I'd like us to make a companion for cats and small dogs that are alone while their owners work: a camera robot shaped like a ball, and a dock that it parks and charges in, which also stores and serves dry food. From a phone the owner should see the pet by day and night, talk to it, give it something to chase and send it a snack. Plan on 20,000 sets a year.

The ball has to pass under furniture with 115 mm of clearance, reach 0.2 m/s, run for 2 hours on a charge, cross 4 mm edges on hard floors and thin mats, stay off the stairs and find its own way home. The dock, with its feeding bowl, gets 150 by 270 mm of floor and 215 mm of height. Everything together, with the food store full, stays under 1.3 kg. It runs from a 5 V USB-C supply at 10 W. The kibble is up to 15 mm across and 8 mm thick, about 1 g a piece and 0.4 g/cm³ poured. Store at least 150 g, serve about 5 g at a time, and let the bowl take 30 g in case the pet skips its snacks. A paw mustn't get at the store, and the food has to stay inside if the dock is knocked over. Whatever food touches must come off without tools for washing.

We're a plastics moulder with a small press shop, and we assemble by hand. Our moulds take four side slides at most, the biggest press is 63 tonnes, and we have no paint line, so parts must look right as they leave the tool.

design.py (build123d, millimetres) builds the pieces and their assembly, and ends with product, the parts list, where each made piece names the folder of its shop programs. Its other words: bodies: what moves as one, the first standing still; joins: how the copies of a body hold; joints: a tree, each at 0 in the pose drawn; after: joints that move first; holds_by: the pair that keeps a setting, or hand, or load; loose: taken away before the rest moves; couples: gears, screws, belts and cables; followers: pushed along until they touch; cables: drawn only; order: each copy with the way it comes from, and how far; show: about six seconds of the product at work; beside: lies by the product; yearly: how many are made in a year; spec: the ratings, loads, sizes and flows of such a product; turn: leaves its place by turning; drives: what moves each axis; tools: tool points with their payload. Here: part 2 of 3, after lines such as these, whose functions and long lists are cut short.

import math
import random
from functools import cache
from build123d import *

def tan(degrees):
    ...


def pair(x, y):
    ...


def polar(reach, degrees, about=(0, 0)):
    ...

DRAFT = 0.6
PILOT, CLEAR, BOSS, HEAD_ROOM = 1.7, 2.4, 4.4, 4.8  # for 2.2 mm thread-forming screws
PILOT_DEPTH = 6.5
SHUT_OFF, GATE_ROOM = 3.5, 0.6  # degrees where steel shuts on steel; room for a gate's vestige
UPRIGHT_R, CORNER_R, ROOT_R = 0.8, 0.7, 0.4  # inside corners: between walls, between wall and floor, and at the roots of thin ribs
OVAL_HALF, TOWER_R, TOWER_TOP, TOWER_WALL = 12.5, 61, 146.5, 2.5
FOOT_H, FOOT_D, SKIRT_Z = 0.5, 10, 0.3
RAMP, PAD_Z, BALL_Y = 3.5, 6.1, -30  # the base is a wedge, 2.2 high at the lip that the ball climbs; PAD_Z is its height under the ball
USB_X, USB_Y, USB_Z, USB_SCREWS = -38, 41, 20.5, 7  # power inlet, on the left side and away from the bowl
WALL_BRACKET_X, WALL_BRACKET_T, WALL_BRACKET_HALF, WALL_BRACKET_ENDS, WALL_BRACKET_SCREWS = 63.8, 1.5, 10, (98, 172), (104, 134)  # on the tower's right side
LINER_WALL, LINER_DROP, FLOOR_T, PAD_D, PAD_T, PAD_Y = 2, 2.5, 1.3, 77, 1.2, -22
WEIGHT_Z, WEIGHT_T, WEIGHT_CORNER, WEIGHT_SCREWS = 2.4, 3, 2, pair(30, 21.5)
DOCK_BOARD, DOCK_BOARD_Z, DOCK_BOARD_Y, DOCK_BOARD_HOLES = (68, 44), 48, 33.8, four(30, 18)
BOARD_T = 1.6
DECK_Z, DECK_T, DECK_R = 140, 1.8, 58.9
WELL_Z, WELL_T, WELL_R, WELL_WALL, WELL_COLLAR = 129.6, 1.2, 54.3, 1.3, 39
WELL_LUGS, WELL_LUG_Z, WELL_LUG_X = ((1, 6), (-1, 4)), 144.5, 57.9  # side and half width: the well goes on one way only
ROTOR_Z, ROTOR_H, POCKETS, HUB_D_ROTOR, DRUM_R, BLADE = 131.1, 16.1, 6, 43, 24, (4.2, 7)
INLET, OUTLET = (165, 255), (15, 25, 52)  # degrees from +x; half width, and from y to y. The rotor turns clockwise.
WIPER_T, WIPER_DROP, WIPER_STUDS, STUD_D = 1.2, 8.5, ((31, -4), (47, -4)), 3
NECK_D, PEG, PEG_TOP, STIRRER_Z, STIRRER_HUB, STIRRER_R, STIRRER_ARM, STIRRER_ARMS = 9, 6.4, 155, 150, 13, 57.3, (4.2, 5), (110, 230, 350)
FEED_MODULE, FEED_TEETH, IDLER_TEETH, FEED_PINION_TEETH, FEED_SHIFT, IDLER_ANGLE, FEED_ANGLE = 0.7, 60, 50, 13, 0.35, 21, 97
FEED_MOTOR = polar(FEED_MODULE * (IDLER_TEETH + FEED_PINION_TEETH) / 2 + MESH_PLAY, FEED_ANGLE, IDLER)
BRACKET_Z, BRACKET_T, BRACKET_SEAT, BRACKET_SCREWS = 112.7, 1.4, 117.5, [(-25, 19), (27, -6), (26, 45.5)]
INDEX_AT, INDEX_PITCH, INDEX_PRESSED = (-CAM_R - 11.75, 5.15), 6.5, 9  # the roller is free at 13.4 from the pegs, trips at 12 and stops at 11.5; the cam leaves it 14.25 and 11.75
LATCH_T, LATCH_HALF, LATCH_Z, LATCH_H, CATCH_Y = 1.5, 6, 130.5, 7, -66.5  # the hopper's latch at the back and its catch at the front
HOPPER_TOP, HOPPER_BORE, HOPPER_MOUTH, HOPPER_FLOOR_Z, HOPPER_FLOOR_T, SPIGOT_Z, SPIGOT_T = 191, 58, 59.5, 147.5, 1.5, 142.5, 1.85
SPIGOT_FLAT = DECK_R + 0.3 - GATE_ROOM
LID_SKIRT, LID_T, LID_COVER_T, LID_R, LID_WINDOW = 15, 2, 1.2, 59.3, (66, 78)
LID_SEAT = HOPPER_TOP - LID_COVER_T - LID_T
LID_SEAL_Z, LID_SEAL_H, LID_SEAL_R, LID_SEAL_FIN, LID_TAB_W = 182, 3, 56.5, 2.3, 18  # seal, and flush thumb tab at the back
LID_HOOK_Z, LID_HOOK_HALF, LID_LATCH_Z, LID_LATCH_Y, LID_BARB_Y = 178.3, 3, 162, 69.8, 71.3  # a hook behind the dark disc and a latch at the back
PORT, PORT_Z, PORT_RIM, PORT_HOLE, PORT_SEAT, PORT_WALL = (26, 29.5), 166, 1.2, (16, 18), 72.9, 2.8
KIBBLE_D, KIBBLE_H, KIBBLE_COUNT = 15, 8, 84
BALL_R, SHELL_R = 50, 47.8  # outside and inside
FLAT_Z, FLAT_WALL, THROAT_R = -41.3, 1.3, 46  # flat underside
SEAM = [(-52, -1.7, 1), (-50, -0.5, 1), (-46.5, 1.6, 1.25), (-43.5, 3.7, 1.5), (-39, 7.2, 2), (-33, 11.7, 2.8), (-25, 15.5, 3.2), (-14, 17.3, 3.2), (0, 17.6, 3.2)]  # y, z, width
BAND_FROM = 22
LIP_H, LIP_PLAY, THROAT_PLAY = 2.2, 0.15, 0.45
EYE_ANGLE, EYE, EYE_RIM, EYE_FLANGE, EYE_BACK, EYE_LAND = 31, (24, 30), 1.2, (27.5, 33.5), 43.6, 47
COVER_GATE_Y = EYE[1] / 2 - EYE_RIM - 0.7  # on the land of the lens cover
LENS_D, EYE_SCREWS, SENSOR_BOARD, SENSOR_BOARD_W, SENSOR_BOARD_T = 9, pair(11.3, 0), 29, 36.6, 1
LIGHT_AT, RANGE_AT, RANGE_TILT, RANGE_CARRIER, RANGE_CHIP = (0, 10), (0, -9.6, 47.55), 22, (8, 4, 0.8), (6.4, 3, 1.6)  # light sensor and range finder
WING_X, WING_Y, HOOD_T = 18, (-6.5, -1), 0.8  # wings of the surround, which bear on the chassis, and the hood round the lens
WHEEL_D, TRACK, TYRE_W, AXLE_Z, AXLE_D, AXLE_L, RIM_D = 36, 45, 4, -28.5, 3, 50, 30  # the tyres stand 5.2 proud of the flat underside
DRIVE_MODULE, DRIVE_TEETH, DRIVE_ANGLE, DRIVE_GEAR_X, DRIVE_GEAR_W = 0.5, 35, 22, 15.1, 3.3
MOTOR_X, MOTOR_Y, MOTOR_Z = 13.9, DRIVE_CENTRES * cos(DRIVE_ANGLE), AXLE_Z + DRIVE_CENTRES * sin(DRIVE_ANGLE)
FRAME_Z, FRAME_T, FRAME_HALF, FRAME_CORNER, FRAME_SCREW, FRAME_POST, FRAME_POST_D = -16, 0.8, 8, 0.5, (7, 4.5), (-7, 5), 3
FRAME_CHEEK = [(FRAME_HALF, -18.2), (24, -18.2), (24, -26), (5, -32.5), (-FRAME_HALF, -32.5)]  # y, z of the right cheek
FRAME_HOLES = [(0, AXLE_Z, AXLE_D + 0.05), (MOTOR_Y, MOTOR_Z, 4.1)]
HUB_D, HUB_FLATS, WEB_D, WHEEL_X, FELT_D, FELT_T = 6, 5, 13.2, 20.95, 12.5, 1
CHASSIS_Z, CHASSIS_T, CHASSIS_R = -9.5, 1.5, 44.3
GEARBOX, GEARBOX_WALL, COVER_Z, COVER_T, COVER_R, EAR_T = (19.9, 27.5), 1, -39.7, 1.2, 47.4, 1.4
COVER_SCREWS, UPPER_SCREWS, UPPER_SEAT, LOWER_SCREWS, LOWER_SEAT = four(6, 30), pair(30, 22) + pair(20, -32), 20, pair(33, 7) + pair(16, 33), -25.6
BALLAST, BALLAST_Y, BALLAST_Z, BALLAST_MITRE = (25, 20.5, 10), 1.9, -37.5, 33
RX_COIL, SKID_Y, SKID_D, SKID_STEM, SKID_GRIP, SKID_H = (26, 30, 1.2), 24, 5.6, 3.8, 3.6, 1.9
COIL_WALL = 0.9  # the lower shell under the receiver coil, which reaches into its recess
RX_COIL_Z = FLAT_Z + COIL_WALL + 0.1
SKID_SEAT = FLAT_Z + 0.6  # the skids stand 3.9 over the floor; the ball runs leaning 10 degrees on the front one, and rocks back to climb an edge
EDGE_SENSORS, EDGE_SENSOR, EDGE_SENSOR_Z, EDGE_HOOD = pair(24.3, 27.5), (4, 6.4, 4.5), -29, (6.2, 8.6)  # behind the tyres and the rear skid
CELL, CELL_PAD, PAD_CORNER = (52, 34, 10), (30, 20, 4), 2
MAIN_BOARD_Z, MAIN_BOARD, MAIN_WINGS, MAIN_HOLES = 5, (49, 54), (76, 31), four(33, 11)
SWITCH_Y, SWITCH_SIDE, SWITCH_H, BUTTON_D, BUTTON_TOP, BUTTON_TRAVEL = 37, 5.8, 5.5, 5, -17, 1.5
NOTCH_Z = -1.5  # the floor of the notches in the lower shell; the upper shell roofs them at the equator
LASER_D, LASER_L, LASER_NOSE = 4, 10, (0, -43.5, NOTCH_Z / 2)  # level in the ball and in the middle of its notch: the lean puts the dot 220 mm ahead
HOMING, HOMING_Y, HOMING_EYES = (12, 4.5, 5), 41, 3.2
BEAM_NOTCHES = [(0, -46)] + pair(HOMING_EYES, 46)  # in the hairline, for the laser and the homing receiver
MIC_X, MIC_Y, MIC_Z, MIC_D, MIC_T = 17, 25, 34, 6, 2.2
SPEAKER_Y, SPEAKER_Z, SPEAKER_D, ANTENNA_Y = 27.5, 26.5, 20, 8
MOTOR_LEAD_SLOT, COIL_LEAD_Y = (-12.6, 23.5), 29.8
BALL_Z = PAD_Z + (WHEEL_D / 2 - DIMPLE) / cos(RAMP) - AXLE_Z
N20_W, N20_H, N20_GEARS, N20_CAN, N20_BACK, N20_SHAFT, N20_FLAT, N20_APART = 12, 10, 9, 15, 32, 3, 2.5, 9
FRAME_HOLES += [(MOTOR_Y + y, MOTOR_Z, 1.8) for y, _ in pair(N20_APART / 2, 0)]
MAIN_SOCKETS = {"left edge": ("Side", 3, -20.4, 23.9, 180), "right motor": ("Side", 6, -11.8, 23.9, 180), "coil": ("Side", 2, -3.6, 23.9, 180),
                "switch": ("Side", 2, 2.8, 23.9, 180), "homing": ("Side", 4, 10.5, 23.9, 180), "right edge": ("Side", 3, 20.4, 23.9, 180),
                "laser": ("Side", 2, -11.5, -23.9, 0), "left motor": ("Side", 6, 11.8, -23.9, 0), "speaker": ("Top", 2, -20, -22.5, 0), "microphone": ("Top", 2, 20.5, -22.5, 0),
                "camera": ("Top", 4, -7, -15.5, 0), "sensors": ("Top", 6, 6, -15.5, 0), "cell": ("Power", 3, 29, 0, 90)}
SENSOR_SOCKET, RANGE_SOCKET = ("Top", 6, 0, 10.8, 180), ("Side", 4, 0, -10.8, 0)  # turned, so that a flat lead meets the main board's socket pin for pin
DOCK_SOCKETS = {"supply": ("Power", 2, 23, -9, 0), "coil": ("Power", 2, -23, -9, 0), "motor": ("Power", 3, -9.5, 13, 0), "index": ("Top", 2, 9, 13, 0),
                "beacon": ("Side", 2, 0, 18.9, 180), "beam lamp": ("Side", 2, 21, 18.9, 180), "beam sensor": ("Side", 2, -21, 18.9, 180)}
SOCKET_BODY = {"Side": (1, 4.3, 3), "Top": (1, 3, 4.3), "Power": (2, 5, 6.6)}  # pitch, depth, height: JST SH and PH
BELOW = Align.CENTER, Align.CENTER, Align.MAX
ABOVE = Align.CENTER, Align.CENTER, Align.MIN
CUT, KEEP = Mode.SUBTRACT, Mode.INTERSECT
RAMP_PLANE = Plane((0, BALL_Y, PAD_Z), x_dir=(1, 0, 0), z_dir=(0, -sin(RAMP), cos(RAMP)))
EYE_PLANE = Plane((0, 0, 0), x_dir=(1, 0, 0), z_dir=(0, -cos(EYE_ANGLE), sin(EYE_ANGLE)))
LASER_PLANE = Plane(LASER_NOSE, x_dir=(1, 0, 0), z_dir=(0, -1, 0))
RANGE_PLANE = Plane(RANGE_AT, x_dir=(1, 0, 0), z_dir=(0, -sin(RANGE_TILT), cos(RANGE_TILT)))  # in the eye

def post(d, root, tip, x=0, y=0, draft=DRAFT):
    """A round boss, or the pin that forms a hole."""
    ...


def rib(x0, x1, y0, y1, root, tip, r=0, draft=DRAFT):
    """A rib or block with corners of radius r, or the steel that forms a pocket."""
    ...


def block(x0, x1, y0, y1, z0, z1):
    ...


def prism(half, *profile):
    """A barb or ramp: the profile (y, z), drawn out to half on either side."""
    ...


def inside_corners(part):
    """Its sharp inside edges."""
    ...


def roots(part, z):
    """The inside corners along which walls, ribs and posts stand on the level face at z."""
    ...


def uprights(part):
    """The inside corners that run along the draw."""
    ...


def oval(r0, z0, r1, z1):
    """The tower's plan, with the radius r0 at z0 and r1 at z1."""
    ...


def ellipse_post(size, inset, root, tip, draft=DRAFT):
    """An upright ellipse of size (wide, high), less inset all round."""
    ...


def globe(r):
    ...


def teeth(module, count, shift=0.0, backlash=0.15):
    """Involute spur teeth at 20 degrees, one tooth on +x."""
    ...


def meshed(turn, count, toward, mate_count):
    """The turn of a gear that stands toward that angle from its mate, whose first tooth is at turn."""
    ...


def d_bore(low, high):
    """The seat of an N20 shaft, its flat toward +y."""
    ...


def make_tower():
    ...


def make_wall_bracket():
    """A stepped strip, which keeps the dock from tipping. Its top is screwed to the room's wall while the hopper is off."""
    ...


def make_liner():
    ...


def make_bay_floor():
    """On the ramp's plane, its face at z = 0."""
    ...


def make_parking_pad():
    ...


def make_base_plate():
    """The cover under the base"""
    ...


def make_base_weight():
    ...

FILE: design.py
def make_wiper():
    """A soft flap along the inlet's closing edge, on x; it holds back the second layer. z = 0 is the underside of the hopper's floor"""
    inner, outer = DRUM_R + 0.6, WELL_R - 0.8
    with BuildPart() as wiper:
        add([rib(inner, outer, -WIPER_T, 0, 0, -WIPER_DROP), rib(inner, outer, -7, 0, 0, -1)])
        for x, y in WIPER_STUDS:
            add([post(STUD_D, 0, HOPPER_FLOOR_T, x, y, 0), post(STUD_D - 0.4, HOPPER_FLOOR_T, HOPPER_FLOOR_T + 0.7, x, y, 50)])
    return wiper.part


def hopper_r(z):
    return TOWER_R - (z - TOWER_TOP) * tan(DRAFT)


PORT_PLANE = Plane((0, -PORT_SEAT, PORT_Z), x_dir=(1, 0, 0), z_dir=(0, -1, 0))


def lid_windows():
    """In the hopper's wall: for the lid's hook, under the dark disc, and for its latch"""
    hook = block(-LID_HOOK_HALF - 0.3, LID_HOOK_HALF + 0.3, -PORT_SEAT - 1, -66, LID_HOOK_Z - 2.1, LID_HOOK_Z + 0.2)
    return [hook, block(-LATCH_HALF, LATCH_HALF, 66, 100, LID_LATCH_Z - LATCH_H - 1, LID_LATCH_Z + 0.2)]


def make_hopper():
    with BuildPart() as hopper:
        add(oval(TOWER_R, TOWER_TOP, hopper_r(HOPPER_TOP), HOPPER_TOP))
        with Locations(PORT_PLANE):  # collar of the dark disc
            add(ellipse_post(PORT, 0, -2.6, 1.5, 0))
        add(oval(HOPPER_BORE, TOWER_TOP, HOPPER_BORE + 0.42, LID_SEAT), mode=CUT)
        add(oval(HOPPER_MOUTH, LID_SEAT, HOPPER_MOUTH + 0.05, HOPPER_TOP), mode=CUT)
        with Locations(PORT_PLANE):
            add(ellipse_post(PORT, PORT_RIM, 0, 3, 0), mode=CUT)
            add(ellipse_post(PORT_HOLE, 0, -6, 1, 0), mode=CUT)
        add(rib(-LID_TAB_W / 2 - 0.3, LID_TAB_W / 2 + 0.3, 60, 80, HOPPER_TOP + 1, LID_SEAT - 2, draft=3), mode=CUT)  # notch for the lid's tab and a fingernail
        add(lid_windows(), mode=CUT)
    return hopper.part


def make_port_plug():
    """The dark disc. It stops a port in the hopper's wall, and its bead snaps behind the wall"""
    with BuildPart() as plug:
        add(ellipse_post(PORT, PORT_RIM + 0.1, 0, 1.4, 0))
        add(ellipse_post(PORT_HOLE, 0, 0, -PORT_WALL, 0))
        add(ellipse_post(PORT_HOLE, 0.2, -PORT_WALL, -PORT_WALL - 1.3, 25))
        add(ellipse_post(PORT_HOLE, 1.4, -PORT_WALL - 2, 0), mode=CUT)
    return plug.part


def well_windows():
    """In the spigot, for the well's lugs."""
    return [block(50, 90, -half - 0.2, half + 0.2, WELL_LUG_Z - 0.1, TOWER_TOP).rotate(Axis.Z, 90 - 90 * side) for side, half in WELL_LUGS]


def make_hopper_floor():
    """It is the baffle too: it covers the outlet, and opens on the left. Pressing the latch through its window in the tower frees the hopper."""
    top, back = HOPPER_FLOOR_Z + HOPPER_FLOOR_T, OVAL_HALF + DECK_R - 1.2
    with BuildPart() as floor:
        add(oval(HOPPER_BORE - 0.05, TOWER_TOP, HOPPER_BORE - 0.05, top))
        add(oval(DECK_R, SPIGOT_Z, DECK_R + 0.05, TOWER_TOP))  # spigot
        add(oval(DECK_R - SPIGOT_T, SPIGOT_Z, DECK_R - SPIGOT_T - 0.05, HOPPER_FLOOR_Z), mode=CUT)
        fillet(roots(floor.part, HOPPER_FLOOR_Z), CORNER_R)
        add(block(SPIGOT_FLAT, 70, -40, 40, SPIGOT_Z, TOWER_TOP), mode=CUT)  # a flat, which keeps the gate off the tower
        add([*well_windows(), block(-3, 3, -80, CATCH_Y, SPIGOT_Z, HOPPER_FLOOR_Z)], mode=CUT)  # the last lies in front of the catch
        add(rib(-LATCH_HALF + 0.2, LATCH_HALF - 0.2, back - LATCH_T + 0.2, back - 0.2, HOPPER_FLOOR_Z, LATCH_Z - LATCH_H))  # latch
        add(prism(LATCH_HALF - 1, (back - 0.5, LATCH_Z + 0.1), (back + 2.4, LATCH_Z + 0.1), (back + 2.4, LATCH_Z - 1.5), (back - 0.5, LATCH_Z - LATCH_H + 1)))
        add(rib(-2.5, 2.5, CATCH_Y + 0.15, CATCH_Y + LATCH_T - 0.15, HOPPER_FLOOR_Z, DECK_Z - 4))  # catch, which lets go at about 15 N
        add(prism(2.2, (CATCH_Y + 0.4, DECK_Z + 0.45), (CATCH_Y - 1.15, DECK_Z - 1), (CATCH_Y + 0.4, DECK_Z - 3.9)))
        with BuildSketch(Plane.XY.offset(HOPPER_FLOOR_Z)) as inlet:
            Circle(WELL_R - 0.3)
            Circle(DRUM_R + 0.5, mode=CUT)
            Polygon((0, 0), polar(90, INLET[0]), polar(90, INLET[1]), align=None, mode=KEEP)
            fillet(inlet.vertices(), 2)
            Circle(NECK_D / 2 + 0.4)
            with Locations(Rot(0, 0, INLET[0])):
                with Locations(*WIPER_STUDS):
                    Circle(STUD_D / 2)
        extrude(amount=HOPPER_FLOOR_T, mode=CUT)
    return floor.part


def make_lid():
    """Smoked like the hopper; its middle stands up through the white cover as a window. It hooks in at the front and latches at the back."""
    low, top = HOPPER_TOP - LID_SKIRT, LID_SEAT + LID_T
    with BuildPart() as lid:
        add(oval(LID_R, LID_SEAT, LID_R, top))
        add(block(HOPPER_MOUTH - GATE_ROOM, 70, -40, 40, LID_SEAT, top), mode=CUT)  # a flat under the cover, which keeps the gate off the hopper
        add(oval(LID_SEAL_R + 0.55, LID_SEAL_Z + LID_SEAL_H, LID_SEAL_R + 0.65, LID_SEAT))  # skirt
        add(ellipse_post(LID_WINDOW, 0.1, top, HOPPER_TOP, 0))
        add(oval(LID_SEAL_R, LID_SEAL_Z, LID_SEAL_R, LID_SEAL_Z + LID_SEAL_H))  # the seal's groove
        add(oval(LID_SEAL_R + 0.3, low, LID_SEAL_R + 0.5, LID_SEAL_Z))  # and the bead under it
        add(rib(-LID_TAB_W / 2, LID_TAB_W / 2, 66, OVAL_HALF + LID_R + 0.6, top, LID_SEAT, r=2, draft=0))
        add(prism(LID_HOOK_HALF, (-68.5, low), (-70, low), (-LID_BARB_Y, LID_HOOK_Z - 0.5), (-LID_BARB_Y, LID_HOOK_Z), (-68.5, LID_HOOK_Z)))
        add(oval(LID_SEAL_R - 1.25, low, LID_SEAL_R - 1.4, LID_SEAT), mode=CUT)
        add(ellipse_post(LID_WINDOW, LID_T, LID_SEAT, HOPPER_TOP - LID_T, 0), mode=CUT)
        add(rib(-LATCH_HALF - 1.5, LATCH_HALF + 1.5, LID_LATCH_Y - LATCH_T, LID_LATCH_Y - 0.3, LID_SEAL_Z, LID_LATCH_Z - LATCH_H - 2.5))  # the latch covers its window
        add(prism(LATCH_HALF - 1, (LID_LATCH_Y - 0.5, LID_LATCH_Z), (LID_BARB_Y, LID_LATCH_Z), (LID_BARB_Y, LID_LATCH_Z - 1.5), (LID_LATCH_Y - 0.5, LID_LATCH_Z - LATCH_H + 1)))
    return lid.part


def make_lid_cover():
    with BuildPart() as cover:
        with BuildSketch():
            SlotCenterToCenter(2 * OVAL_HALF, 2 * LID_R, rotation=90)
            Ellipse(LID_WINDOW[0] / 2, LID_WINDOW[1] / 2, mode=CUT)
        extrude(amount=-LID_COVER_T)
    return cover.part


def make_lid_seal():
    """A band in the groove of the lid's skirt, with a fin that the hopper's wall bends back by a fifth of the section"""
    with BuildPart() as seal:
        add(oval(LID_SEAL_R + 0.8, 0, LID_SEAL_R + 0.75, LID_SEAL_H))
        add(oval(LID_SEAL_R + LID_SEAL_FIN, 0, LID_SEAL_R + LID_SEAL_FIN, 0.7))
        add(oval(LID_SEAL_R - 0.1, 0, LID_SEAL_R - 0.1, LID_SEAL_H), mode=CUT)
    return seal.part


def board_blank(sketch, holes, thickness=BOARD_T):
    with BuildPart() as board:
        extrude(sketch, amount=thickness)
        with Locations(*[(x, y, thickness) for x, y in holes]):
            Hole(CLEAR / 2)
    return board.part


def make_dock_board():
    with BuildSketch() as outline:
        RectangleRounded(*DOCK_BOARD, 3)
    return board_blank(outline.sketch, DOCK_BOARD_HOLES)


# ================================================================ Ball
@cache
def over_seam(side, more=0.0):
    """All that lies over the seam's lower (-1) or upper (1) edge, raised by more. The back mirrors the front"""
    half = [(y, z + side * width / 2 + more) for y, z, width in SEAM]
    curve = half + [(-y, z) for y, z in half[-2::-1]]
    with BuildPart() as space:
        with BuildSketch(Plane.YZ):
            with BuildLine():
                Spline(*curve)
                Polyline(curve[-1], (90, curve[-1][1]), (90, 90), (-90, 90), (-90, curve[0][1]), curve[0])
            make_face()
        extrude(amount=90, both=True)
    return space.part


def eye_hole():
    return ellipse_post(EYE, 0, 90, 43, 0).moved(EYE_PLANE.location)


def grille():
    """Slots over the loudspeaker and a hole over the microphone"""
    slots = [rib(x - 0.8, x + 0.8, SPEAKER_Y - reach, SPEAKER_Y + reach, 52, 28, r=0.7) for x, reach in pair(5.4, 4.5) + pair(1.8, 6.5)]
    return slots + [post(2, 52, MIC_Z, MIC_X, MIC_Y)]


def make_upper_shell():
    skin = globe(BALL_R - 1)
    finger = rib(-0.6, 0.6, SPEAKER_D / 2 - 0.8, SPEAKER_D / 2 + 1.2, 50, SPEAKER_Z - 1.5) - post(SPEAKER_D + 0.1, SPEAKER_Z - 2, SPEAKER_Z)  # three centre the loudspeaker
    duct = (post(SPEAKER_D - 0.6, 50, SPEAKER_Z) + [finger.rotate(Axis.Z, turn) for turn in (60, 180, 300)] - post(SPEAKER_D - 3.4, SPEAKER_Z, 50)).moved(Pos(0, SPEAKER_Y))
    cup = post(MIC_D + 2.2, 50, MIC_Z - MIC_T, MIC_X, MIC_Y) - post(MIC_D + 0.05, MIC_Z - 3, MIC_Z, MIC_X, MIC_Y) - post(MIC_D - 1.4, MIC_Z, 50, MIC_X, MIC_Y)
    with BuildPart() as shell:
        add(globe(BALL_R))
        add(globe(SHELL_R), mode=CUT)
        add(over_seam(1), mode=KEEP)
        bosses = [post(BOSS, 40, UPPER_SEAT, x, y) for x, y in UPPER_SCREWS]
        aerial_rib = rib(-14, 14, ANTENNA_Y, ANTENNA_Y + 1.3, 50, 35)
        add([feature & skin for feature in (*bosses, duct, cup, aerial_rib)])
        add([post(PILOT - 0.1, UPPER_SEAT, UPPER_SEAT + 8.5, x, y) for x, y in UPPER_SCREWS] + grille(), mode=CUT)
        add(eye_hole(), mode=CUT)
    return shell.part


def screw_well(x, y, mouth, seat):
    """Room for a screw and its driver from below, and a cup above it that centres the boss."""
    return [post(HEAD_ROOM, mouth, seat - EAR_T, x, y), post(CLEAR, seat - EAR_T, seat, x, y, 0), post(BOSS + 0.2, seat + 1, seat, x, y)]


def around(x, y, size, play=0.0):
    """The sides of a rectangle of that size about x, y, as rib takes them."""
    return x - size[0] / 2 - play, x + size[0] / 2 + play, y - size[1] / 2 - play, y + size[1] / 2 + play


def lower_openings():
    """Wheel slots, holes for the hoods of the edge sensors and for the power button"""
    slots = [rib(*around(x, 0, (TYRE_W, WHEEL_D), 0.6), -47, -31, r=1) for x in (-TRACK / 2, TRACK / 2)]
    return slots + [rib(*around(x, y, EDGE_HOOD, 0.35), -42, -23, r=1.3) for x, y in EDGE_SENSORS] + [post(BUTTON_D + 0.5, -42, -24, 0, SWITCH_Y)]


def beam_notches(root, tip):
    """The laser's beam and the dock's beacon pass through the hairline"""
    return [rib(*around(x, y, (3, 12)), root, tip) for x, y in BEAM_NOTCHES]


def lower_room():
    """Inside the lower shell: round below, and straight from the waist up, so that the core draws."""
    floor, waist = FLAT_Z + FLAT_WALL, -math.sqrt(SHELL_R ** 2 - THROAT_R ** 2)
    with BuildPart() as room:
        with BuildSketch(Plane.YZ):
            with BuildLine():
                corner = (math.sqrt(SHELL_R ** 2 - floor ** 2), floor)
                Polyline((THROAT_R, waist), (THROAT_R + (25 - waist) * tan(DRAFT), 25), (0, 25), (0, floor), corner)
                RadiusArc(corner, (THROAT_R, waist), -SHELL_R)
            make_face()
        revolve(axis=Axis.Z)
    return room.part


def make_lower_shell():
    with BuildPart() as shell:
        add(globe(BALL_R))
        add(block(-60, 60, -60, 60, -60, FLAT_Z), mode=CUT)
        add(lower_room(), mode=CUT)
        add(over_seam(-1), mode=CUT)
        add([post(HEAD_ROOM + 2.4, -45, LOWER_SEAT + 0.8, x, y) & globe(BALL_R - 1) for x, y in LOWER_SCREWS])  # screw wells
        add([hole for x, y in LOWER_SCREWS for hole in screw_well(x, y, -45, LOWER_SEAT)], mode=CUT)
        skid_boss = post(SKID_STEM + 2, SKID_SEAT, SKID_SEAT + SKID_GRIP, 0, SKID_Y) + post(SKID_D + 2, SKID_SEAT + 0.3, SKID_SEAT + 1.3, 0, SKID_Y)
        add(both_drives(skid_boss))
        add(both_drives(post(SKID_STEM, SKID_SEAT, SKID_SEAT + SKID_GRIP, 0, SKID_Y, 0), post(SKID_D + 0.2, FLAT_Z, SKID_SEAT, 0, SKID_Y, 0)), mode=CUT)
        with BuildSketch(Plane.XY.offset(FLAT_Z + COIL_WALL)):  # recess for the receiver coil
            RectangleRounded(RX_COIL[0] + 1.2, RX_COIL[1] + 1.2, 10.6)
        extrude(amount=FLAT_WALL, taper=-30, mode=CUT)
        add(lower_openings(), mode=CUT)
        add(beam_notches(6, NOTCH_Z), mode=CUT)
    return shell.part


def make_light_guide():
    """The blue band. Its lips centre both shells; at the front and back only they remain, behind a hairline."""
    throat = 2 * (THROAT_R + 0.1 - THROAT_PLAY)
    with BuildPart() as guide:
        add((globe(BALL_R) & over_seam(-1)) - over_seam(1) - block(-BAND_FROM, BAND_FROM, -60, 60, -10, 30))
        add((globe(SHELL_R - LIP_PLAY) & over_seam(-1)) - over_seam(1, LIP_H))
        add((post(throat, 17, -4) & over_seam(-1, -LIP_H)) - over_seam(-1))
        add(globe(SHELL_R - 1.6) & post(throat - 3, -6, 30), mode=CUT)
        add(beam_notches(-6, 1.3), mode=CUT)
    return guide.part


def make_eye_rim():
    """This and the next three lie along the camera's axis, z, measured from the ball's centre."""
    with BuildPart() as rim:
        add(ellipse_post(EYE, 0.12, EYE_BACK, 51) & globe(BALL_R + 0.2).rotate(Axis.X, 90))
        add(ellipse_post(EYE_FLANGE, 0, EYE_BACK, 49, 0) & globe(SHELL_R - 0.03).rotate(Axis.X, 90))
        add(ellipse_post(EYE, EYE_RIM + 0.08, EYE_BACK - 1, 51), mode=CUT)
    return rim.part


def make_lens_surround():
    back, seat, pocket_y = EYE_BACK - 1.3, SENSOR_BOARD_W + SENSOR_BOARD_T, RANGE_AT[1] + 0.65
    over_seat = block(-9, 9, -9, 9, -RANGE_CARRIER[2] - RANGE_CHIP[2], 9).moved(RANGE_PLANE.location)
    with BuildPart() as surround:
        add(ellipse_post(EYE, EYE_RIM + 0.15, EYE_BACK, EYE_LAND))
        add(ellipse_post(EYE_FLANGE, 0, back, EYE_BACK, 0))
        add(block(-WING_X, WING_X, *WING_Y, back, EYE_BACK))
        add(ellipse_post(EYE, EYE_RIM + 1.5, back, EYE_BACK + 0.6, 0), mode=CUT)
        add(rib(*around(0, pocket_y, (10.4, 6.6)), EYE_BACK + 0.6, EYE_BACK - 0.4, r=1))  # under the range finder
        for x, y in EYE_SCREWS:
            add(post(BOSS, back + 0.8, seat, x, y))
            add(post(PILOT, seat, seat + 5, x, y, 0), mode=CUT)
        with BuildSketch(Plane.XZ):  # the stepped dish round the lens
            Polygon((0, 40), (LENS_D / 2 + 0.2, 40), (LENS_D / 2 + 0.2, 45.4), (7.6, 45.7), (7.9, 46.4), (9.6, EYE_LAND), (9.6, 48), (0, 48), align=None)
        revolve(axis=Axis.Z, mode=CUT)
        with BuildSketch(Plane.XY.offset(back)):
            with Locations(LIGHT_AT):  # the light sensor's window
                Circle(1.2)
            with Locations((0, pocket_y)):  # passes the range finder's plug
                RectangleRounded(5.8, 2.8, 0.4)
        extrude(amount=6, mode=CUT)
        add(rib(*around(0, pocket_y, (RANGE_CARRIER[0], 4.5), 0.15), 48, EYE_BACK) & over_seat, mode=CUT)  # its slanted seat
        add(rib(*around(0, COVER_GATE_Y + 0.5, (2.2, 3)), EYE_LAND, EYE_LAND - GATE_ROOM), mode=CUT)  # clears the gate on the cover's back
    return surround.part


def make_lens_cover():
    with BuildPart() as cover:
        add(ellipse_post(EYE, EYE_RIM + 0.15, EYE_LAND, 52, 0) & globe(BALL_R + 0.2).rotate(Axis.X, 90))
        add(ellipse_post(EYE, EYE_RIM + 1.2, EYE_LAND - 1, 52, 0) & globe(BALL_R - 0.9).rotate(Axis.X, 90), mode=CUT)
    return cover.part


def make_lens_hood():
    """A black sleeve from the lens barrel to the cover, which keeps the infrared lamps' light out of the lens"""
    bore, outside, dome = LENS_D / 2 - 0.08, LENS_D / 2 + HOOD_T, BALL_R - 0.8
    with BuildPart() as hood:
        with BuildSketch(Plane.XZ):
            Polygon((bore, EYE_LAND - 1.45), (outside, EYE_LAND - 1.45), *[(r, math.sqrt(dome ** 2 - r ** 2)) for r in (outside, bore)], align=None)
        revolve(axis=Axis.Z)
    return hood.part


def make_sensor_board():
    with BuildSketch() as outline:
        RectangleRounded(SENSOR_BOARD, SENSOR_BOARD, 8)
        Circle(LENS_D / 2 + 0.5, mode=CUT)
    return board_blank(outline.sketch, EYE_SCREWS, SENSOR_BOARD_T)


def make_main_board():
    with BuildSketch() as outline:
        Rectangle(*MAIN_BOARD)
        Rectangle(*MAIN_WINGS)
        fillet(outline.vertices(), 1.5)
    return board_blank(outline.sketch, MAIN_HOLES)


def along_axle(d, x0, x1, y=0.0, z=AXLE_Z):
    return post(d, x0, x1, y, z, 0).moved(Plane.YZ.location)


def both_drives(*features):
    """Features of the right drive, and the same turned by 180 degrees for the left."""
    return [*features, *[feature.mirror(Plane.XZ).mirror(Plane.YZ) for feature in features]]


def make_chassis():
    """A deck with the gearbox and the wheel wells under it, and the cell's cradle and the main board's posts on it."""
    top, (half_x, half_y), switch, ballast_top = CHASSIS_Z + CHASSIS_T, GEARBOX, SWITCH_SIDE / 2 + 0.03, BALLAST_Z + BALLAST[2]
    well_x, well_y = AXLE_L / 2 + 0.25, WHEEL_D / 2 + 1.2
    well = (rib(half_x - 0.5, well_x + 1, -well_y - 1, well_y + 1, CHASSIS_Z, -42) - rib(half_x - 2, well_x - 0.2, 0.3 - well_y, well_y - 0.3, -42, CHASSIS_Z)
            - rib(0, half_x + 0.3, -30, 30, -43, AXLE_Z)) & post(55, 0, -38, draft=47).rotate(Axis.Z, 90)  # cut back to follow the shell
    clamps = [post(FRAME_POST_D, CHASSIS_Z, ballast_top, *FRAME_POST)]  # they hold the ballast down; the post also locates the motor frame
    clamps += [rib(x - 0.6, x + 0.6, MOTOR_Y + N20_W / 2 + 0.8, half_y - 0.8, CHASSIS_Z, ballast_top) for x, _ in pair(5, 0)]
    laser_saddles = [rib(-3.3, 3.3, p.Y - 0.6, p.Y + 0.6, top, p.Z - 0.5) - post(LASER_D + 0.05, 1, -LASER_L - 1, draft=0).moved(LASER_PLANE.location)
                     for p in (LASER_PLANE.from_local_coords((0, 0, -back)) for back in (2.5, 7.5))]
    homing_saddles = [rib(*around(0, HOMING_Y + y, (HOMING[0] + 2.4, 1.1)), top, 0) - block(*around(0, HOMING_Y, HOMING, 0.05), -HOMING[2] / 2, 1) for y in (-1, 1.5)]
    behind_eye = block(-30, 30, -30, 30, EYE_BACK - 1.3, 60).moved(EYE_PLANE.location)
    buttresses = [rib(x - 0.8, x + 0.8, -39.4, -33, top, UPPER_SEAT + 0.8) - behind_eye for x, _ in pair(WING_X - 1.1, 0)]  # take blows on the eye
    cell_x, cell_y = CELL[0] / 2 + 0.6, CELL[1] / 2 + 0.6
    hanging = [(x, y, AXLE_Z) for x, y in COVER_SCREWS] + [(x, y, LOWER_SEAT) for x, y in LOWER_SCREWS]
    deck = post(2 * CHASSIS_R, CHASSIS_Z, top, draft=0)
    with BuildPart() as sensor_seats:
        add(deck)
        add([rib(*around(x, y, EDGE_HOOD), CHASSIS_Z, -40, r=1) & globe(BALL_R - 0.2) for x, y in EDGE_SENSORS])  # dark hoods, which reach through the white shell
        add(rib(-switch - 1.2, switch + 1.2, SWITCH_Y - switch - 1.2, SWITCH_Y + switch + 1.2, CHASSIS_Z, CHASSIS_Z - 3, r=1))  # seat of the power switch
        fillet(roots(sensor_seats.part, CHASSIS_Z), CORNER_R)
    with BuildPart() as chassis:
        add(rib(-half_x, half_x, -half_y, half_y, CHASSIS_Z, AXLE_Z, r=1.5))
        add([rib(*around(x, 0, (BOSS, 2 * y + BOSS)), CHASSIS_Z, AXLE_Z, r=2) for x, y in COVER_SCREWS[:2]])  # bosses for the gear cover, joined to the gearbox
        add(rib(GEARBOX_WALL + 0.15 - half_x, half_x - GEARBOX_WALL - 0.15, 1.35 - half_y, half_y - 1.35, AXLE_Z, CHASSIS_Z, r=UPRIGHT_R), mode=CUT)
        add(along_axle(HUB_D + 0.6, -30, 30), mode=CUT)
        add(deck)
        add(both_drives(well, *clamps, post(BOSS, CHASSIS_Z, FRAME_Z, *FRAME_SCREW)))
        add([post(BOSS, CHASSIS_Z, LOWER_SEAT, x, y) for x, y in LOWER_SCREWS])  # bosses for the lower shell
        fillet(uprights(chassis.part).filter_by_position(Axis.Y, -well_y, well_y), UPRIGHT_R)  # in the wheel wells
        fillet(uprights(chassis.part), UPRIGHT_R)
        add([post(BOSS, top, MAIN_BOARD_Z, x, y) for x, y in MAIN_HOLES])  # posts for the main board
        add([post(HEAD_ROOM + 2.2, top, UPPER_SEAT + 0.8, x, y) for x, y in UPPER_SCREWS] + buttresses)  # screw wells up to the upper shell
        fillet(roots(chassis.part, CHASSIS_Z) + roots(chassis.part, top), CORNER_R)
        add(both_drives(rib(-8, 8, cell_y, cell_y + 1, top, top + 5), *[rib(cell_x, cell_x + 1, y - 3, y + 3, top, top + 5) for y in (-9, 9)]))  # the cell's cradle
        add(laser_saddles + homing_saddles)
        fillet(roots(chassis.part, top), ROOT_R)
        add(sensor_seats.part)
        add(both_drives(post(PILOT - 0.1, FRAME_Z, FRAME_Z + PILOT_DEPTH, *FRAME_SCREW)), mode=CUT)
        add([post(PILOT - 0.1, tip, tip + PILOT_DEPTH, x, y) for x, y, tip in hanging], mode=CUT)
        add([post(2, top + CORNER_R, tip + PILOT_DEPTH + 1.2, x, y) for x, y, tip in hanging], mode=CUT)  # cored from above
        for x, y in EDGE_SENSORS:  # each sensor sits against a shoulder in its hood, and its plug passes up the middle
            add([rib(*around(x, y, EDGE_SENSOR, 0.12), -41, EDGE_SENSOR_Z + EDGE_SENSOR[2], r=ROOT_R), rib(*around(x, y, (3, 5)), EDGE_SENSOR_Z, top, r=ROOT_R)], mode=CUT)
        add([block(-switch, switch, SWITCH_Y - switch, SWITCH_Y + switch, CHASSIS_Z - 3, CHASSIS_Z), post(4.4, top + ROOT_R, CHASSIS_Z, 0, SWITCH_Y)], mode=CUT)
        add([post(PILOT - 0.15, MAIN_BOARD_Z, top + 1.5, x, y) for x, y in MAIN_HOLES], mode=CUT)
        add([hole for x, y in UPPER_SCREWS for hole in screw_well(x, y, CHASSIS_Z - CORNER_R, UPPER_SEAT)], mode=CUT)
        add(both_drives(rib(*around(*MOTOR_LEAD_SLOT, (8.4, 3.4)), top, CHASSIS_Z, r=0.6)), mode=CUT)  # slots that pass the plugs of motors and coil
        add(rib(*around(0, COIL_LEAD_Y, (4.4, 3.2)), top, CHASSIS_Z - CORNER_R, r=0.6), mode=CUT)
    return chassis.part


def frame_holes():
    """In the motor frame's web: x, y, d."""
    return [(side * x, side * y, d) for side in (1, -1) for (x, y), d in ((FRAME_SCREW, CLEAR), (FRAME_POST, FRAME_POST_D + 0.4))]


def make_motor_frame():
    """A web with two cheeks, bent at one thickness of radius. Each cheek carries a motor and the axle, and so sets the gears' centres."""
    bend = FRAME_Z - 2 * FRAME_T
    with BuildPart() as cheek:
        with BuildSketch(Plane.YZ.offset(MOTOR_X)) as side:
            Polygon((-FRAME_HALF, bend), (FRAME_HALF, bend), *FRAME_CHEEK, align=None)
            fillet([v for v in side.vertices() if v.Y < bend - 0.1], FRAME_CORNER)
            for y, z, d in FRAME_HOLES:
                with Locations((y, z)):
                    Circle(d / 2, mode=CUT)
        extrude(amount=FRAME_T)
    with BuildPart() as frame:
        with BuildSketch(Plane.XZ):
            with Locations((0, FRAME_Z)):
                RectangleRounded(2 * (MOTOR_X + FRAME_T), 10, 2 * FRAME_T, align=(Align.CENTER, Align.MAX))
            with Locations((0, FRAME_Z - FRAME_T)):
                RectangleRounded(2 * MOTOR_X, 10, FRAME_T, align=(Align.CENTER, Align.MAX), mode=CUT)
        extrude(amount=FRAME_HALF, both=True)
        split(bisect_by=Plane.XY.offset(bend))
        add(both_drives(cheek.part))
        add([post(d, FRAME_Z, bend, x, y, 0) for x, y, d in frame_holes()], mode=CUT)
    return frame.part


def cover_notches():
    """In the gear cover's rim, for the wheels' hubs."""
    return both_drives(along_axle(HUB_D + 0.6, GEARBOX[0] - 2, GEARBOX[0] + 1))


def skid_rooms():
    """In the gear cover's floor, for the skids and the coil's lead."""
    return both_drives(rib(-7, 7, SKID_Y - 4.2, GEARBOX[1] + 2, COVER_Z - 1, SKID_SEAT + SKID_GRIP + 1.8, r=1.5))

def make_gear_cover():
    """The tray that closes the gearbox. The ballast lies on its raised floor."""
    (half_x, half_y), floor, side = GEARBOX, COVER_Z + COVER_T, BALLAST[0] / 2 + 0.1 + COVER_T / 2
    with BuildPart() as cover:
        add(rib(0.12 - half_x, half_x - 0.12, 0.12 - half_y, half_y - 0.12, AXLE_Z, COVER_Z, r=1.5) & globe(COVER_R))
        with BuildSketch(Plane.XY.offset(AXLE_Z)):  # ears
            for x, y in COVER_SCREWS[:2]:
                with Locations((x, 0)):
                    RectangleRounded(5.6, 2 * (y + 2.9), 1.2)
            with Locations(*COVER_SCREWS):
                Circle(CLEAR / 2, mode=CUT)
        extrude(amount=-EAR_T)
        fillet(roots(cover.part, AXLE_Z - EAR_T), ROOT_R)
        add(rib(1.2 - half_x, half_x - 1.2, 1.35 - half_y, half_y - 1.35, AXLE_Z, floor, r=UPRIGHT_R) & globe(COVER_R - COVER_T), mode=CUT)
        add(rib(-side - 0.6, side + 0.6, 1 - half_y, half_y - 1, floor - 0.5, BALLAST_Z) & globe(COVER_R - 0.5))
        with PolarLocations(0, 2):
            add(rib(side, side + 1.1, 1 - half_y, half_y - 1, floor - 0.2, BALLAST_Z + 4.5) & globe(COVER_R - 0.5))  # side of the ballast's pocket
        fillet(inside_corners(cover.part).filter_by_position(Axis.Y, 1 - half_y, half_y - 1), COVER_T / 2)  # the ballast lies between the fillets of its pocket
        with PolarLocations(0, 2):
            add(rib(side - 1.6, side + 0.5, 0.2 - BALLAST_Y, BALLAST_Y - 0.2, BALLAST_Z, BALLAST_Z + 4.5))
        add(skid_rooms(), mode=CUT)
        with BuildSketch(Plane.XY.offset(COVER_Z)):
            RectangleRounded(RX_COIL[0] + 0.3, RX_COIL[1] + 0.3, 10)
        extrude(amount=RX_COIL_Z + RX_COIL[2] - COVER_Z, mode=CUT)
        with BuildSketch(Plane.XY.offset(COVER_Z)):  # way for the coil's lead
            with Locations((0, SKID_Y - 7)):
                Rectangle(13, 9)
        extrude(amount=COVER_T, mode=CUT)
        add(cover_notches(), mode=CUT)
    return cover.part


def make_wheel_gear():
    """This, the wheel, the tyre and the pinion lie along z, measured from the ball's middle."""
    face, end = DRIVE_GEAR_X + DRIVE_GEAR_W, (TRACK + TYRE_W) / 2  # the hub ends flush with the wheel, which leaves room for its gate
    with BuildPart() as gear:
        extrude(Pos(0, 0, DRIVE_GEAR_X) * teeth(DRIVE_MODULE, DRIVE_TEETH), amount=DRIVE_GEAR_W, dir=(0, 0, 1))
        add(post(WEB_D, face, face - 2) - post(HUB_D, face - 3, face + 1, draft=0), mode=CUT)
        add(post(HUB_D, face, end, draft=0))
        chamfer(gear.edges().sort_by(Axis.Z)[-1], 0.3)
        add(post(HUB_D, DRIVE_GEAR_X, DRIVE_GEAR_X - 0.2))  # thrust face
        with PolarLocations(0, 2):
            add(block(HUB_FLATS / 2, HUB_D, -HUB_D, HUB_D, WHEEL_X, end), mode=CUT)
        add(post(AXLE_D + 0.15, 14, end, draft=0), mode=CUT)
    return gear.part


def make_drive_pinion():
    """Hollow toward the motor, over the heads of its screws. The hub stops on the shoulder of the shaft's flat."""
    with BuildPart() as pinion:
        extrude(Pos(0, 0, DRIVE_GEAR_X) * teeth(DRIVE_MODULE, DRIVE_TEETH), amount=DRIVE_GEAR_W, dir=(0, 0, 1))
        add(post(WEB_D, DRIVE_GEAR_X, DRIVE_GEAR_X + 1.5), mode=CUT)
        add(post(5.4, DRIVE_GEAR_X + 1.5, MOTOR_X + 1))
        add(d_bore(MOTOR_X, DRIVE_GEAR_X + DRIVE_GEAR_W + 1), mode=CUT)
        chamfer(pinion.faces().sort_by(Axis.Z)[0].inner_wires()[0].edges(), 0.2)
    return pinion.part


def rim_profile():
    """The wheel's rim, with the ridge that keeps the tyre on: (radius, z)."""
    r, middle = RIM_D / 2, TRACK / 2
    return [(r, middle - TYRE_W / 2), (r, middle - 0.8), (r + 0.7, middle - 0.5), (r + 0.7, middle + 0.5), (r, middle + 0.8), (r, middle + TYRE_W / 2)]


def make_wheel():
    inner, outer, r = TRACK / 2 - TYRE_W / 2, TRACK / 2 + TYRE_W / 2, RIM_D / 2
    with BuildPart() as wheel:
        with BuildSketch(Plane.XZ):
            Polygon((0, WHEEL_X), (r - 1.4, WHEEL_X), (r - 1.4, inner), *rim_profile(), (r - 1.4, outer), (r - 1.5, WHEEL_X + 1.5), (4.7, WHEEL_X + 1.5), (4.6, outer), (0, outer), align=None)
        revolve(axis=Axis.Z)
        with BuildSketch(Plane.XY.offset(inner)):
            Circle(HUB_D / 2 - 0.045)
            Rectangle(HUB_FLATS - 0.09, HUB_D, mode=KEEP)
        extrude(amount=TYRE_W, mode=CUT)
        add(block(r - 0.1, RIM_D, -r, r, inner, outer), mode=CUT)  # a flat across the ridge, which keeps the gate off the tyre
    return wheel.part


def make_tyre():
    bed, shoulder = [(r - 0.3, z) for r, z in rim_profile()], WHEEL_D / 2 - 0.6  # stretched over the rim
    with BuildPart() as tyre:
        with BuildSketch(Plane.XZ):
            with BuildLine():
                Polyline((shoulder, bed[0][1]), *bed, (shoulder, bed[-1][1]))
                ThreePointArc((shoulder, bed[-1][1]), (WHEEL_D / 2, TRACK / 2), (shoulder, bed[0][1]))
            make_face()
        revolve(axis=Axis.Z)
    return tyre.part


def make_felt_washer():
    with BuildPart() as washer:
        Cylinder(FELT_D / 2, FELT_T, align=ABOVE)
        Hole(HUB_D / 2)
    return washer.part


def make_skid():
    """A low dome under z = 0, on a split stem whose barbs snap over the shell's boss."""
    with BuildPart() as skid:
        with BuildSketch(Plane.XZ):
            with BuildLine():
                stem, tip = SKID_STEM / 2 - 0.05, SKID_GRIP + 1.2
                Polyline((0, -SKID_H), (0, tip), (stem - 0.25, tip), (stem + 0.35, SKID_GRIP + 0.2), (stem + 0.35, SKID_GRIP), (stem, SKID_GRIP), (stem, 0), (SKID_D / 2, 0), (SKID_D / 2, -0.6))
                TangentArc((0, -SKID_H), (SKID_D / 2, -0.6), tangent=(1, 0))
            make_face()
        revolve(axis=Axis.Z)
        add([block(-0.6, 0.6, -3, 3, 0, 6), block(-3, 3, 1.1, 3, 0, 6), block(-3, 3, -3, -1.1, 0, 6)], mode=CUT)
    return skid.part


def make_ballast():
    """Flat bar along y, with one end mitred to lie in the ball."""
    wide, long, high = BALLAST
    reach = high / 2 * tan(BALLAST_MITRE)
    with BuildPart() as ballast:
        with BuildSketch(Plane.YZ):
            Polygon((0, -high / 2), (long - reach, -high / 2), (long + reach, high / 2), (0, high / 2), align=None)
        extrude(amount=wide / 2, both=True)
    return ballast.part


def make_cell_pad():
    with BuildPart() as pad:
        with BuildSketch():
            RectangleRounded(*CELL_PAD[:2], PAD_CORNER)
        extrude(amount=CELL_PAD[2])
    return pad.part


def make_power_button():
    """Its end lies flush in the lower shell, for a pen and not for a paw; its collar can't pass the hole"""
    with BuildPart() as button:
        add(post(BUTTON_D - 0.2, BUTTON_TOP, -40, 0, SWITCH_Y))
        add(post(BUTTON_D + 1.8, BUTTON_TOP, BUTTON_TOP - 2.8, 0, SWITCH_Y))
        add(globe(BALL_R).rotate(Axis.Z, 180), mode=KEEP)
        add(block(-0.98, 0.98, SWITCH_Y - 1.23, SWITCH_Y + 1.23, BUTTON_TOP - 2.5, BUTTON_TOP), mode=CUT)
        add(post(1.7, BUTTON_TOP - 2, -31, 0, SWITCH_Y), mode=CUT)
    return button.part


# ================================================================ Bought parts
def make_n20(encoder):
    end = -N20_GEARS - N20_CAN
    with BuildPart() as motor:
        Box(N20_W, N20_H, 1.5, align=BELOW)
        with Locations((0, 0, 1 - N20_GEARS)):
            Box(N20_W, N20_H, 1, align=BELOW)
        with Locations((N20_W / 2 - 1.1, 1.1 - N20_H / 2, -0.5), (1.1 - N20_W / 2, N20_H / 2 - 1.1, -0.5)):
            Cylinder(1, N20_GEARS - 1, align=BELOW)  # posts between the plates
        with Locations((-1.8, -1.8, 0.8 - N20_GEARS)):
            Cylinder(2.9, 3.2, align=ABOVE)  # a middle gear
        Cylinder(2, 0.8, align=ABOVE)
        Cylinder(N20_SHAFT / 2 + 0.03, 4, mode=CUT)
        with GridLocations(N20_APART, 0, 2, 1):
            Cylinder(0.8, 4, mode=CUT)
        with BuildSketch(Plane.XY.offset(-N20_GEARS)):
            Circle(N20_W / 2)
            Rectangle(N20_W + 1, N20_H, mode=KEEP)
        extrude(amount=-N20_CAN)
        with Locations((0, 0, end)):
            Cylinder(2.5, 1, align=BELOW)  # rear bearing
        with Locations((-4, 0, end), (4, 0, end)):
            Box(0.4, 1.8, 3, align=BELOW)  # terminals
        if encoder:
            with Locations((0, 0, end - 2)):
                Box(N20_W, N20_H, 1, align=BELOW)
                Cylinder(0.5, 4, align=BELOW)
            with Locations((0, 0, -N20_BACK)):
                Cylinder(3.8, 3, align=ABOVE)  # the encoder's magnet
    return motor.part


def make_n20_shaft(length):
    with BuildPart() as shaft:
        add(post(N20_SHAFT, -4.5, length, draft=0))
        add(block(-2, 2, N20_FLAT - N20_SHAFT / 2, 3, 1, length), mode=CUT)
        with BuildSketch(Plane.XY.offset(-4.5)):
            Circle(3.3)
            with PolarLocations(3.5, 22):
                Rectangle(0.9, 0.5)  # teeth of the last gear
        extrude(amount=2.8)
    return shaft.part


def make_screw(d, length, head, high, point):
    """Pan head with a cross recess."""
    with BuildPart() as screw:
        with BuildSketch(Plane.XZ):
            Polygon((0, -length), (0.1 * d if point > 0.5 else 0.38 * d, -length), (d / 2, point - length), (d / 2, 0), (head / 2, 0), (head / 2, 0.55 * high), (head / 3, high), (0, high), align=None)
        revolve(axis=Axis.Z)
        with BuildSketch(Plane.XY.offset(high)):
            Rectangle(head / 2, d / 5)
            Rectangle(d / 5, head / 2)
        extrude(amount=-high / 2, mode=CUT)
    return screw.part


def make_ring(outside, bore, high, edge=0.0):
    """Washers, pins, coils and other plain round parts."""
    with BuildPart() as ring:
        Cylinder(outside / 2, high, align=ABOVE)
        if edge:
            chamfer(ring.edges().filter_by(GeomType.CIRCLE), edge)
        if bore:
            Hole(bore / 2)
    return ring.part


def make_slab(long, wide, high, corner=0.0):
    with BuildPart() as slab:
        Box(long, wide, high, align=ABOVE)
        if corner:
            fillet(slab.edges().filter_by(Axis.Z), corner)
    return slab.part


def make_foot():
    with BuildPart() as foot:
        Cone(FOOT_D / 2 - 0.8, FOOT_D / 2, FOOT_H, align=BELOW)
    return foot.part


def make_cell():
    long, wide, high = CELL
    with BuildPart() as cell:
        add(block(-long / 2, long / 2 - 4, -wide / 2, wide / 2, 0, high))
        fillet(cell.edges().filter_by(Axis.X), 3)
        add(block(long / 2 - 4, long / 2, 2 - wide / 2, wide / 2 - 2, 1, high - 1))  # protection board under tape
    return cell.part


def make_camera():
    """M8 lens in a holder with two ears, on its sensor board and encoder board; z = 0 is the face of the ears."""
    nose = EYE_LAND - 0.5 - SENSOR_BOARD_W
    with BuildPart() as camera:
        Box(12, 12, 5.6, align=BELOW)
        with BuildSketch():
            SlotCenterToCenter(2 * EYE_SCREWS[0][0], 5.4)
            with Locations(*EYE_SCREWS):
                Circle(CLEAR / 2, mode=CUT)
        extrude(amount=-1.2)
        add(block(-8, 8, -8, 8, -6.6, -5.6))
        add([block(-5, 5, -4, 6, -8.6, -6.6), block(-8, 8, -6, 8, -9.6, -8.6)])
        add(block(-3, 3, 3.5, 6.5, -12, -9.6))  # socket
        Cylinder(LENS_D / 2, nose, align=ABOVE)
        chamfer(camera.edges().sort_by(Axis.Z)[-1], 0.4)
        add(post(6.4, nose, nose - 0.6, draft=0), mode=CUT)
    return camera.part


def make_camera_lens():
    with BuildPart() as lens:
        with BuildSketch(Plane.XZ):
            with BuildLine():
                Polyline((0, 1.4), (0, 0), (3.2, 0), (3.2, 0.4))
                TangentArc((0, 1.4), (3.2, 0.4), tangent=(1, 0))
            make_face()
        revolve(axis=Axis.Z)
    return lens.part


def make_range_finder():
    """It looks along +z from z = 0."""
    with BuildPart() as finder:
        Box(*RANGE_CHIP, align=BELOW)
        with Locations((0, 0, -RANGE_CHIP[2])):
            Box(*RANGE_CARRIER, align=BELOW)
    return finder.part


def make_homing_receiver():
    """Two eyes toward +y; the ball's rim stands between them as a divider."""
    with BuildPart() as receiver:
        Box(*HOMING)
        with Locations(*[(x, HOMING[1] / 2 - 0.7) for x, _ in pair(HOMING_EYES, 0)]):
            Sphere(1.4)
    return receiver.part


def make_speaker():
    """The rim lies on z = 0, the sound goes to +z."""
    with BuildPart() as speaker:
        with BuildSketch(Plane.XZ):
            r = SPEAKER_D / 2
            Polygon((0, -4), (5, -4), (5, -2.5), (7.7, -2.5), (8.1, -1), (r, -1), (r, 0), (r - 1.6, 0), (r - 1.6, -0.4), (3.6, -1.2), (0, -0.5), align=None)
        revolve(axis=Axis.Z)
    return speaker.part


def make_led():
    with BuildPart() as led:
        Cylinder(1.5, 5.2, align=ABOVE)
        fillet(led.edges().sort_by(Axis.Z)[-1], 1.4)
        Cylinder(1.9, 1, align=ABOVE)
        with GridLocations(2.5, 0, 2, 1):
            Box(0.5, 0.5, 4, align=BELOW)
    return led.part


def make_usb_inlet():
    """USB Type-C receptacle, 8.94 x 3.26, on a carrier with its two CC resistors; it opens toward +y."""
    with BuildPart() as inlet:
        add(block(-10, 10, -4.5, 4.5, 0, BOARD_T))
        add(block(-5, 5, 4.5, 9, 0, BOARD_T))
        with Locations(*[(x, y, BOARD_T) for x, y in pair(USB_SCREWS, 0)]):
            Hole(CLEAR / 2)
        with BuildSketch(Plane.XZ.offset(-11.5)):
            with Locations((0, BOARD_T + 1.6)):
                SlotOverall(8.94, 3.26)
        extrude(amount=7.4)
        with BuildSketch(Plane.XZ.offset(-11.5)):
            with Locations((0, BOARD_T + 1.6)):
                SlotOverall(8.34, 2.56)
                Rectangle(6.7, 0.7, mode=CUT)
        extrude(amount=6.2, mode=CUT)
    return inlet.part


def make_socket(kind, ways):
    """A keyed socket with its plug in it."""
    pitch, deep, high = SOCKET_BODY[kind]
    wide = pitch * (ways + 2)
    with BuildPart() as socket:
        Box(wide, deep, high, align=ABOVE)
        if kind == "Side":
            add(block(0.4 - wide / 2, wide / 2 - 0.4, -deep / 2 - 1.5, -deep / 2, 0.3, high - 0.3))
        else:
            add(block(0.4 - wide / 2, wide / 2 - 0.4, 0.3 - deep / 2, deep / 2 - 0.3, high, high + 1.5))
    return socket.part


def make_power_switch():
    """It hangs from z = 0, its terminals above."""
    with BuildPart() as switch:
        Box(SWITCH_SIDE, SWITCH_SIDE, SWITCH_H, align=BELOW)
        add(block(-1.05, 1.05, -1.3, 1.3, -SWITCH_H, -SWITCH_H + 1 + BUTTON_TRAVEL), mode=CUT)
        with GridLocations(2, 0, 2, 1):
            Box(0.5, 0.5, 3, align=ABOVE)
    return switch.part


def make_switch_plunger():
    with BuildPart() as plunger:
        add(block(-1, 1, -1.25, 1.25, BUTTON_TOP - 2.5 - CHASSIS_Z, 1 - SWITCH_H))
    return plunger.part


INDEX_HINGE, INDEX_T = (-5.4, 5.3), 5.8


def make_index_switch():
    with BuildPart() as case:
        add(block(-6.4, 6.4, -1.5, 5, 0, INDEX_T))
        chamfer(case.edges().filter_by(Axis.Z), 0.4)
        with GridLocations(INDEX_PITCH, 0, 2, 1):
            Cylinder(1, INDEX_T, align=ABOVE, mode=CUT)
        with Locations((-1.5, 3.6, INDEX_T / 2)):
            Box(2.5, 2.8, 1.7, mode=CUT)  # the plunger's guide
        with Locations((*INDEX_HINGE, INDEX_T / 2)):
            Cylinder(0.65, 3.4, mode=CUT)
        with Locations((0, -3.25, INDEX_T / 2)):
            with GridLocations(5.08, 0, 3, 1):
                Box(0.5, 3.5, 1.2)  # terminals
    return case.part


def make_index_lever():
    """About its hinge."""
    with BuildPart() as lever:
        with Locations(Location((0, 0, INDEX_T / 2), (0, 0, 12.5))):
            Cylinder(0.6, 3.2)
            with Locations((5.4, 0, 0)):
                Box(10.8, 0.3, 3.2)
            with Locations((10.8, 2, 1.45), (10.8, 2, -1.45)):
                Box(2, 4.3, 0.3)  # ears
            with Locations((10.8, 3.4, 0)):
                Cylinder(2.4, 2.6)  # roller
        with Locations(Location((3.9, -0.27, INDEX_T / 2), (90, 0, 0))):
            Cylinder(0.8, 2.06)  # plunger
    return lever.part


def make_kibble():
    with BuildPart() as pellet:
        Cylinder(KIBBLE_D / 2, KIBBLE_H)
        fillet(pellet.edges().filter_by(GeomType.CIRCLE), KIBBLE_H / 2 - 0.6)
    return pellet.part


def kibble_places():
    """A poured heap under the lid, between and on the stirrer's arms, which carry it round"""
    luck, grain, places = random.Random(4), KIBBLE_H + 0.45, []
    ring = [Vector(0, 0)] + [Vector((KIBBLE_D - KIBBLE_H) / 2 + 0.2, 0).rotate(Axis.Z, a) for a in range(0, 360, 36)]
    beads = [(*polar(r, turn), STIRRER_Z + STIRRER_ARM[1] - 3.3) for turn in STIRRER_ARMS for r in range(4, 57, 2)]
    beads += [(*polar(3, turn), PEG_TOP - 1) for turn in range(0, 360, 45)] + [(0, 0, PEG_TOP + 1)]
    while len(places) < KIBBLE_COUNT:
        trials = []
        for _ in range(100):
            far, turn, tilt = (STIRRER_R - KIBBLE_D / 2) * math.sqrt(luck.random()), luck.uniform(0, 360), Rot(luck.gauss(0, 28), luck.gauss(0, 28), 0)
            (x, y), lean = polar(far, turn), Plane(tilt)
            own = [tuple(lean.from_local_coords(p)) for p in ring]
            z = HOPPER_FLOOR_Z + HOPPER_FLOOR_T + KIBBLE_H / 2 + 0.75 - min(p[2] for p in own) * 1.15
            for u, v, w in (b for b in beads if math.hypot(b[0] - x, b[1] - y) < grain + 4):
                z = max([z] + [w - c + math.sqrt(room) for a, b, c in own if (room := grain ** 2 - (x + a - u) ** 2 - (y + b - v) ** 2) > 0])
            if z + max(p[2] for p in own) + grain / 2 < (LID_SEAT if far < 46 else HOPPER_TOP - LID_SKIRT):
                trials.append((z + 0.55 * far, x, y, z, tilt, own))
        _, x, y, z, tilt, own = min(trials, key=lambda trial: trial[0])
        places.append(Pos(x, y, z) * tilt)
        beads += [(x + a, y + b, z + c) for a, b, c in own]
    return places


# ================================================================ Assembly
BALL = Pos(0, BALL_Y, BALL_Z)
SIDES = [BALL, BALL * Rot(0, 0, 180)]  # right and left drive
IN_EYE = BALL * EYE_PLANE.location
AXLES = [side * Plane.YZ.location * Pos(0, AXLE_Z) * Rot(0, 0, DRIVE_ANGLE) for side in SIDES]
MOTORS = [side * Plane.YZ.location * Pos(MOTOR_Y, MOTOR_Z) for side in SIDES]
DRIVE_MESH = Rot(0, 0, DRIVE_ANGLE + 180 + 180 / DRIVE_TEETH)
FEED_DRIVE = Pos(*FEED_MOTOR, BRACKET_Z)
IDLER_TURN = meshed(0, FEED_TEETH, IDLER_ANGLE, IDLER_TEETH)
FEED_MESH = Rot(0, 0, meshed(IDLER_TURN, IDLER_TEETH, FEED_ANGLE, FEED_PINION_TEETH))
ON_MAIN_BOARD = BALL * Pos(0, 0, MAIN_BOARD_Z)
ON_SENSOR_BOARD = IN_EYE * Pos(0, 0, SENSOR_BOARD_W)
ON_DOCK_BOARD = Plane((0, DOCK_BOARD_Y, DOCK_BOARD_Z), x_dir=(-1, 0, 0), z_dir=(0, 1, 0)).location
INDEX = Pos(*INDEX_AT, BRACKET_Z + BRACKET_T) * Rot(0, 0, -90)
UPSIDE_DOWN = Rot(180, 0, 0)

SOCKETS = {name: (kind, ways, board * Pos(x, y, BOARD_T) * Rot(0, 0, turn)) for board, table, unit in ((ON_MAIN_BOARD, MAIN_SOCKETS, "ball"), (ON_DOCK_BOARD, DOCK_SOCKETS, "dock"))
           for name, (kind, ways, x, y, turn) in (((unit, key), row) for key, row in table.items())}
SOCKETS["eye", "sensors"] = (*SENSOR_SOCKET[:2], ON_SENSOR_BOARD * Pos(*SENSOR_SOCKET[2:4]) * Rot(0, 180, SENSOR_SOCKET[4]))
SOCKETS["eye", "range"] = (*RANGE_SOCKET[:2], ON_SENSOR_BOARD * Pos(*RANGE_SOCKET[2:4], SENSOR_BOARD_T))


def socket_name(kind, ways):
    return f"{kind} socket {ways} way"


def sockets(kind, ways):
    socket = make_socket(kind, ways)
    return [place * socket for k, w, place in SOCKETS.values() if (k, w) == (kind, ways)]


def socket_copies(unit):
    rows = [(key, row[:2]) for key, row in SOCKETS.items()]
    return [f"{socket_name(*size)}-{[other for _, other in rows[:k + 1]].count(size)}" for k, (key, size) in enumerate(rows) if key[0] == unit]


if __name__ == "__main__":
    screw, short_screw = make_screw(2.2, 6.5, 4.2, 1.8, 1.8), make_screw(2.2, 5, 4.2, 1.8, 1.8)
    long_screw, motor_screw = make_screw(2.9, 9.5, 5.5, 2.4, 2.3), make_screw(1.6, 3, 3.2, 1.3, 0.2)
    foot, washer, led, pellet = make_foot(), make_ring(6, 2.7, 0.5), make_led(), make_kibble()
    wheel_motor_screw = make_screw(1.6, 2, 3.2, 1.3, 0.2)
    motor, motor_shaft, pinion, gear, wheel, tyre, felt = make_n20(True), make_n20_shaft(4.5), make_drive_pinion(), make_wheel_gear(), make_wheel(), make_tyre(), make_felt_washer()
    ballast, skid, edge_sensor = make_ballast(), make_skid(), make_slab(*EDGE_SENSOR)
    weight_top = WEIGHT_Z + WEIGHT_T
    assembly = Compound(children=[
        Location() * make_base_plate(),  # Base plate-1
        Location() * make_tower(),  # Tower-1
        Location() * make_wall_bracket(),  # Wall bracket-1
        *[Pos(WALL_BRACKET_X + WALL_BRACKET_T, 0, z) * Rot(0, 90, 0) * screw for z in WALL_BRACKET_SCREWS],  # Wall bracket screw
        Location() * make_liner(),  # Liner-1
        RAMP_PLANE.location * make_bay_floor(),  # Bay floor-1
        RAMP_PLANE.location * Pos(0, PAD_Y - BALL_Y) * make_parking_pad(),  # Parking pad-1
        Pos(0, 0, WEIGHT_Z) * make_base_weight(),  # Base weight-1
        *[Pos(x, y, weight_top) * washer for x, y in WEIGHT_SCREWS],  # Washer
        *[Pos(x, y, weight_top + 0.5) * short_screw for x, y in WEIGHT_SCREWS],  # Weight screw
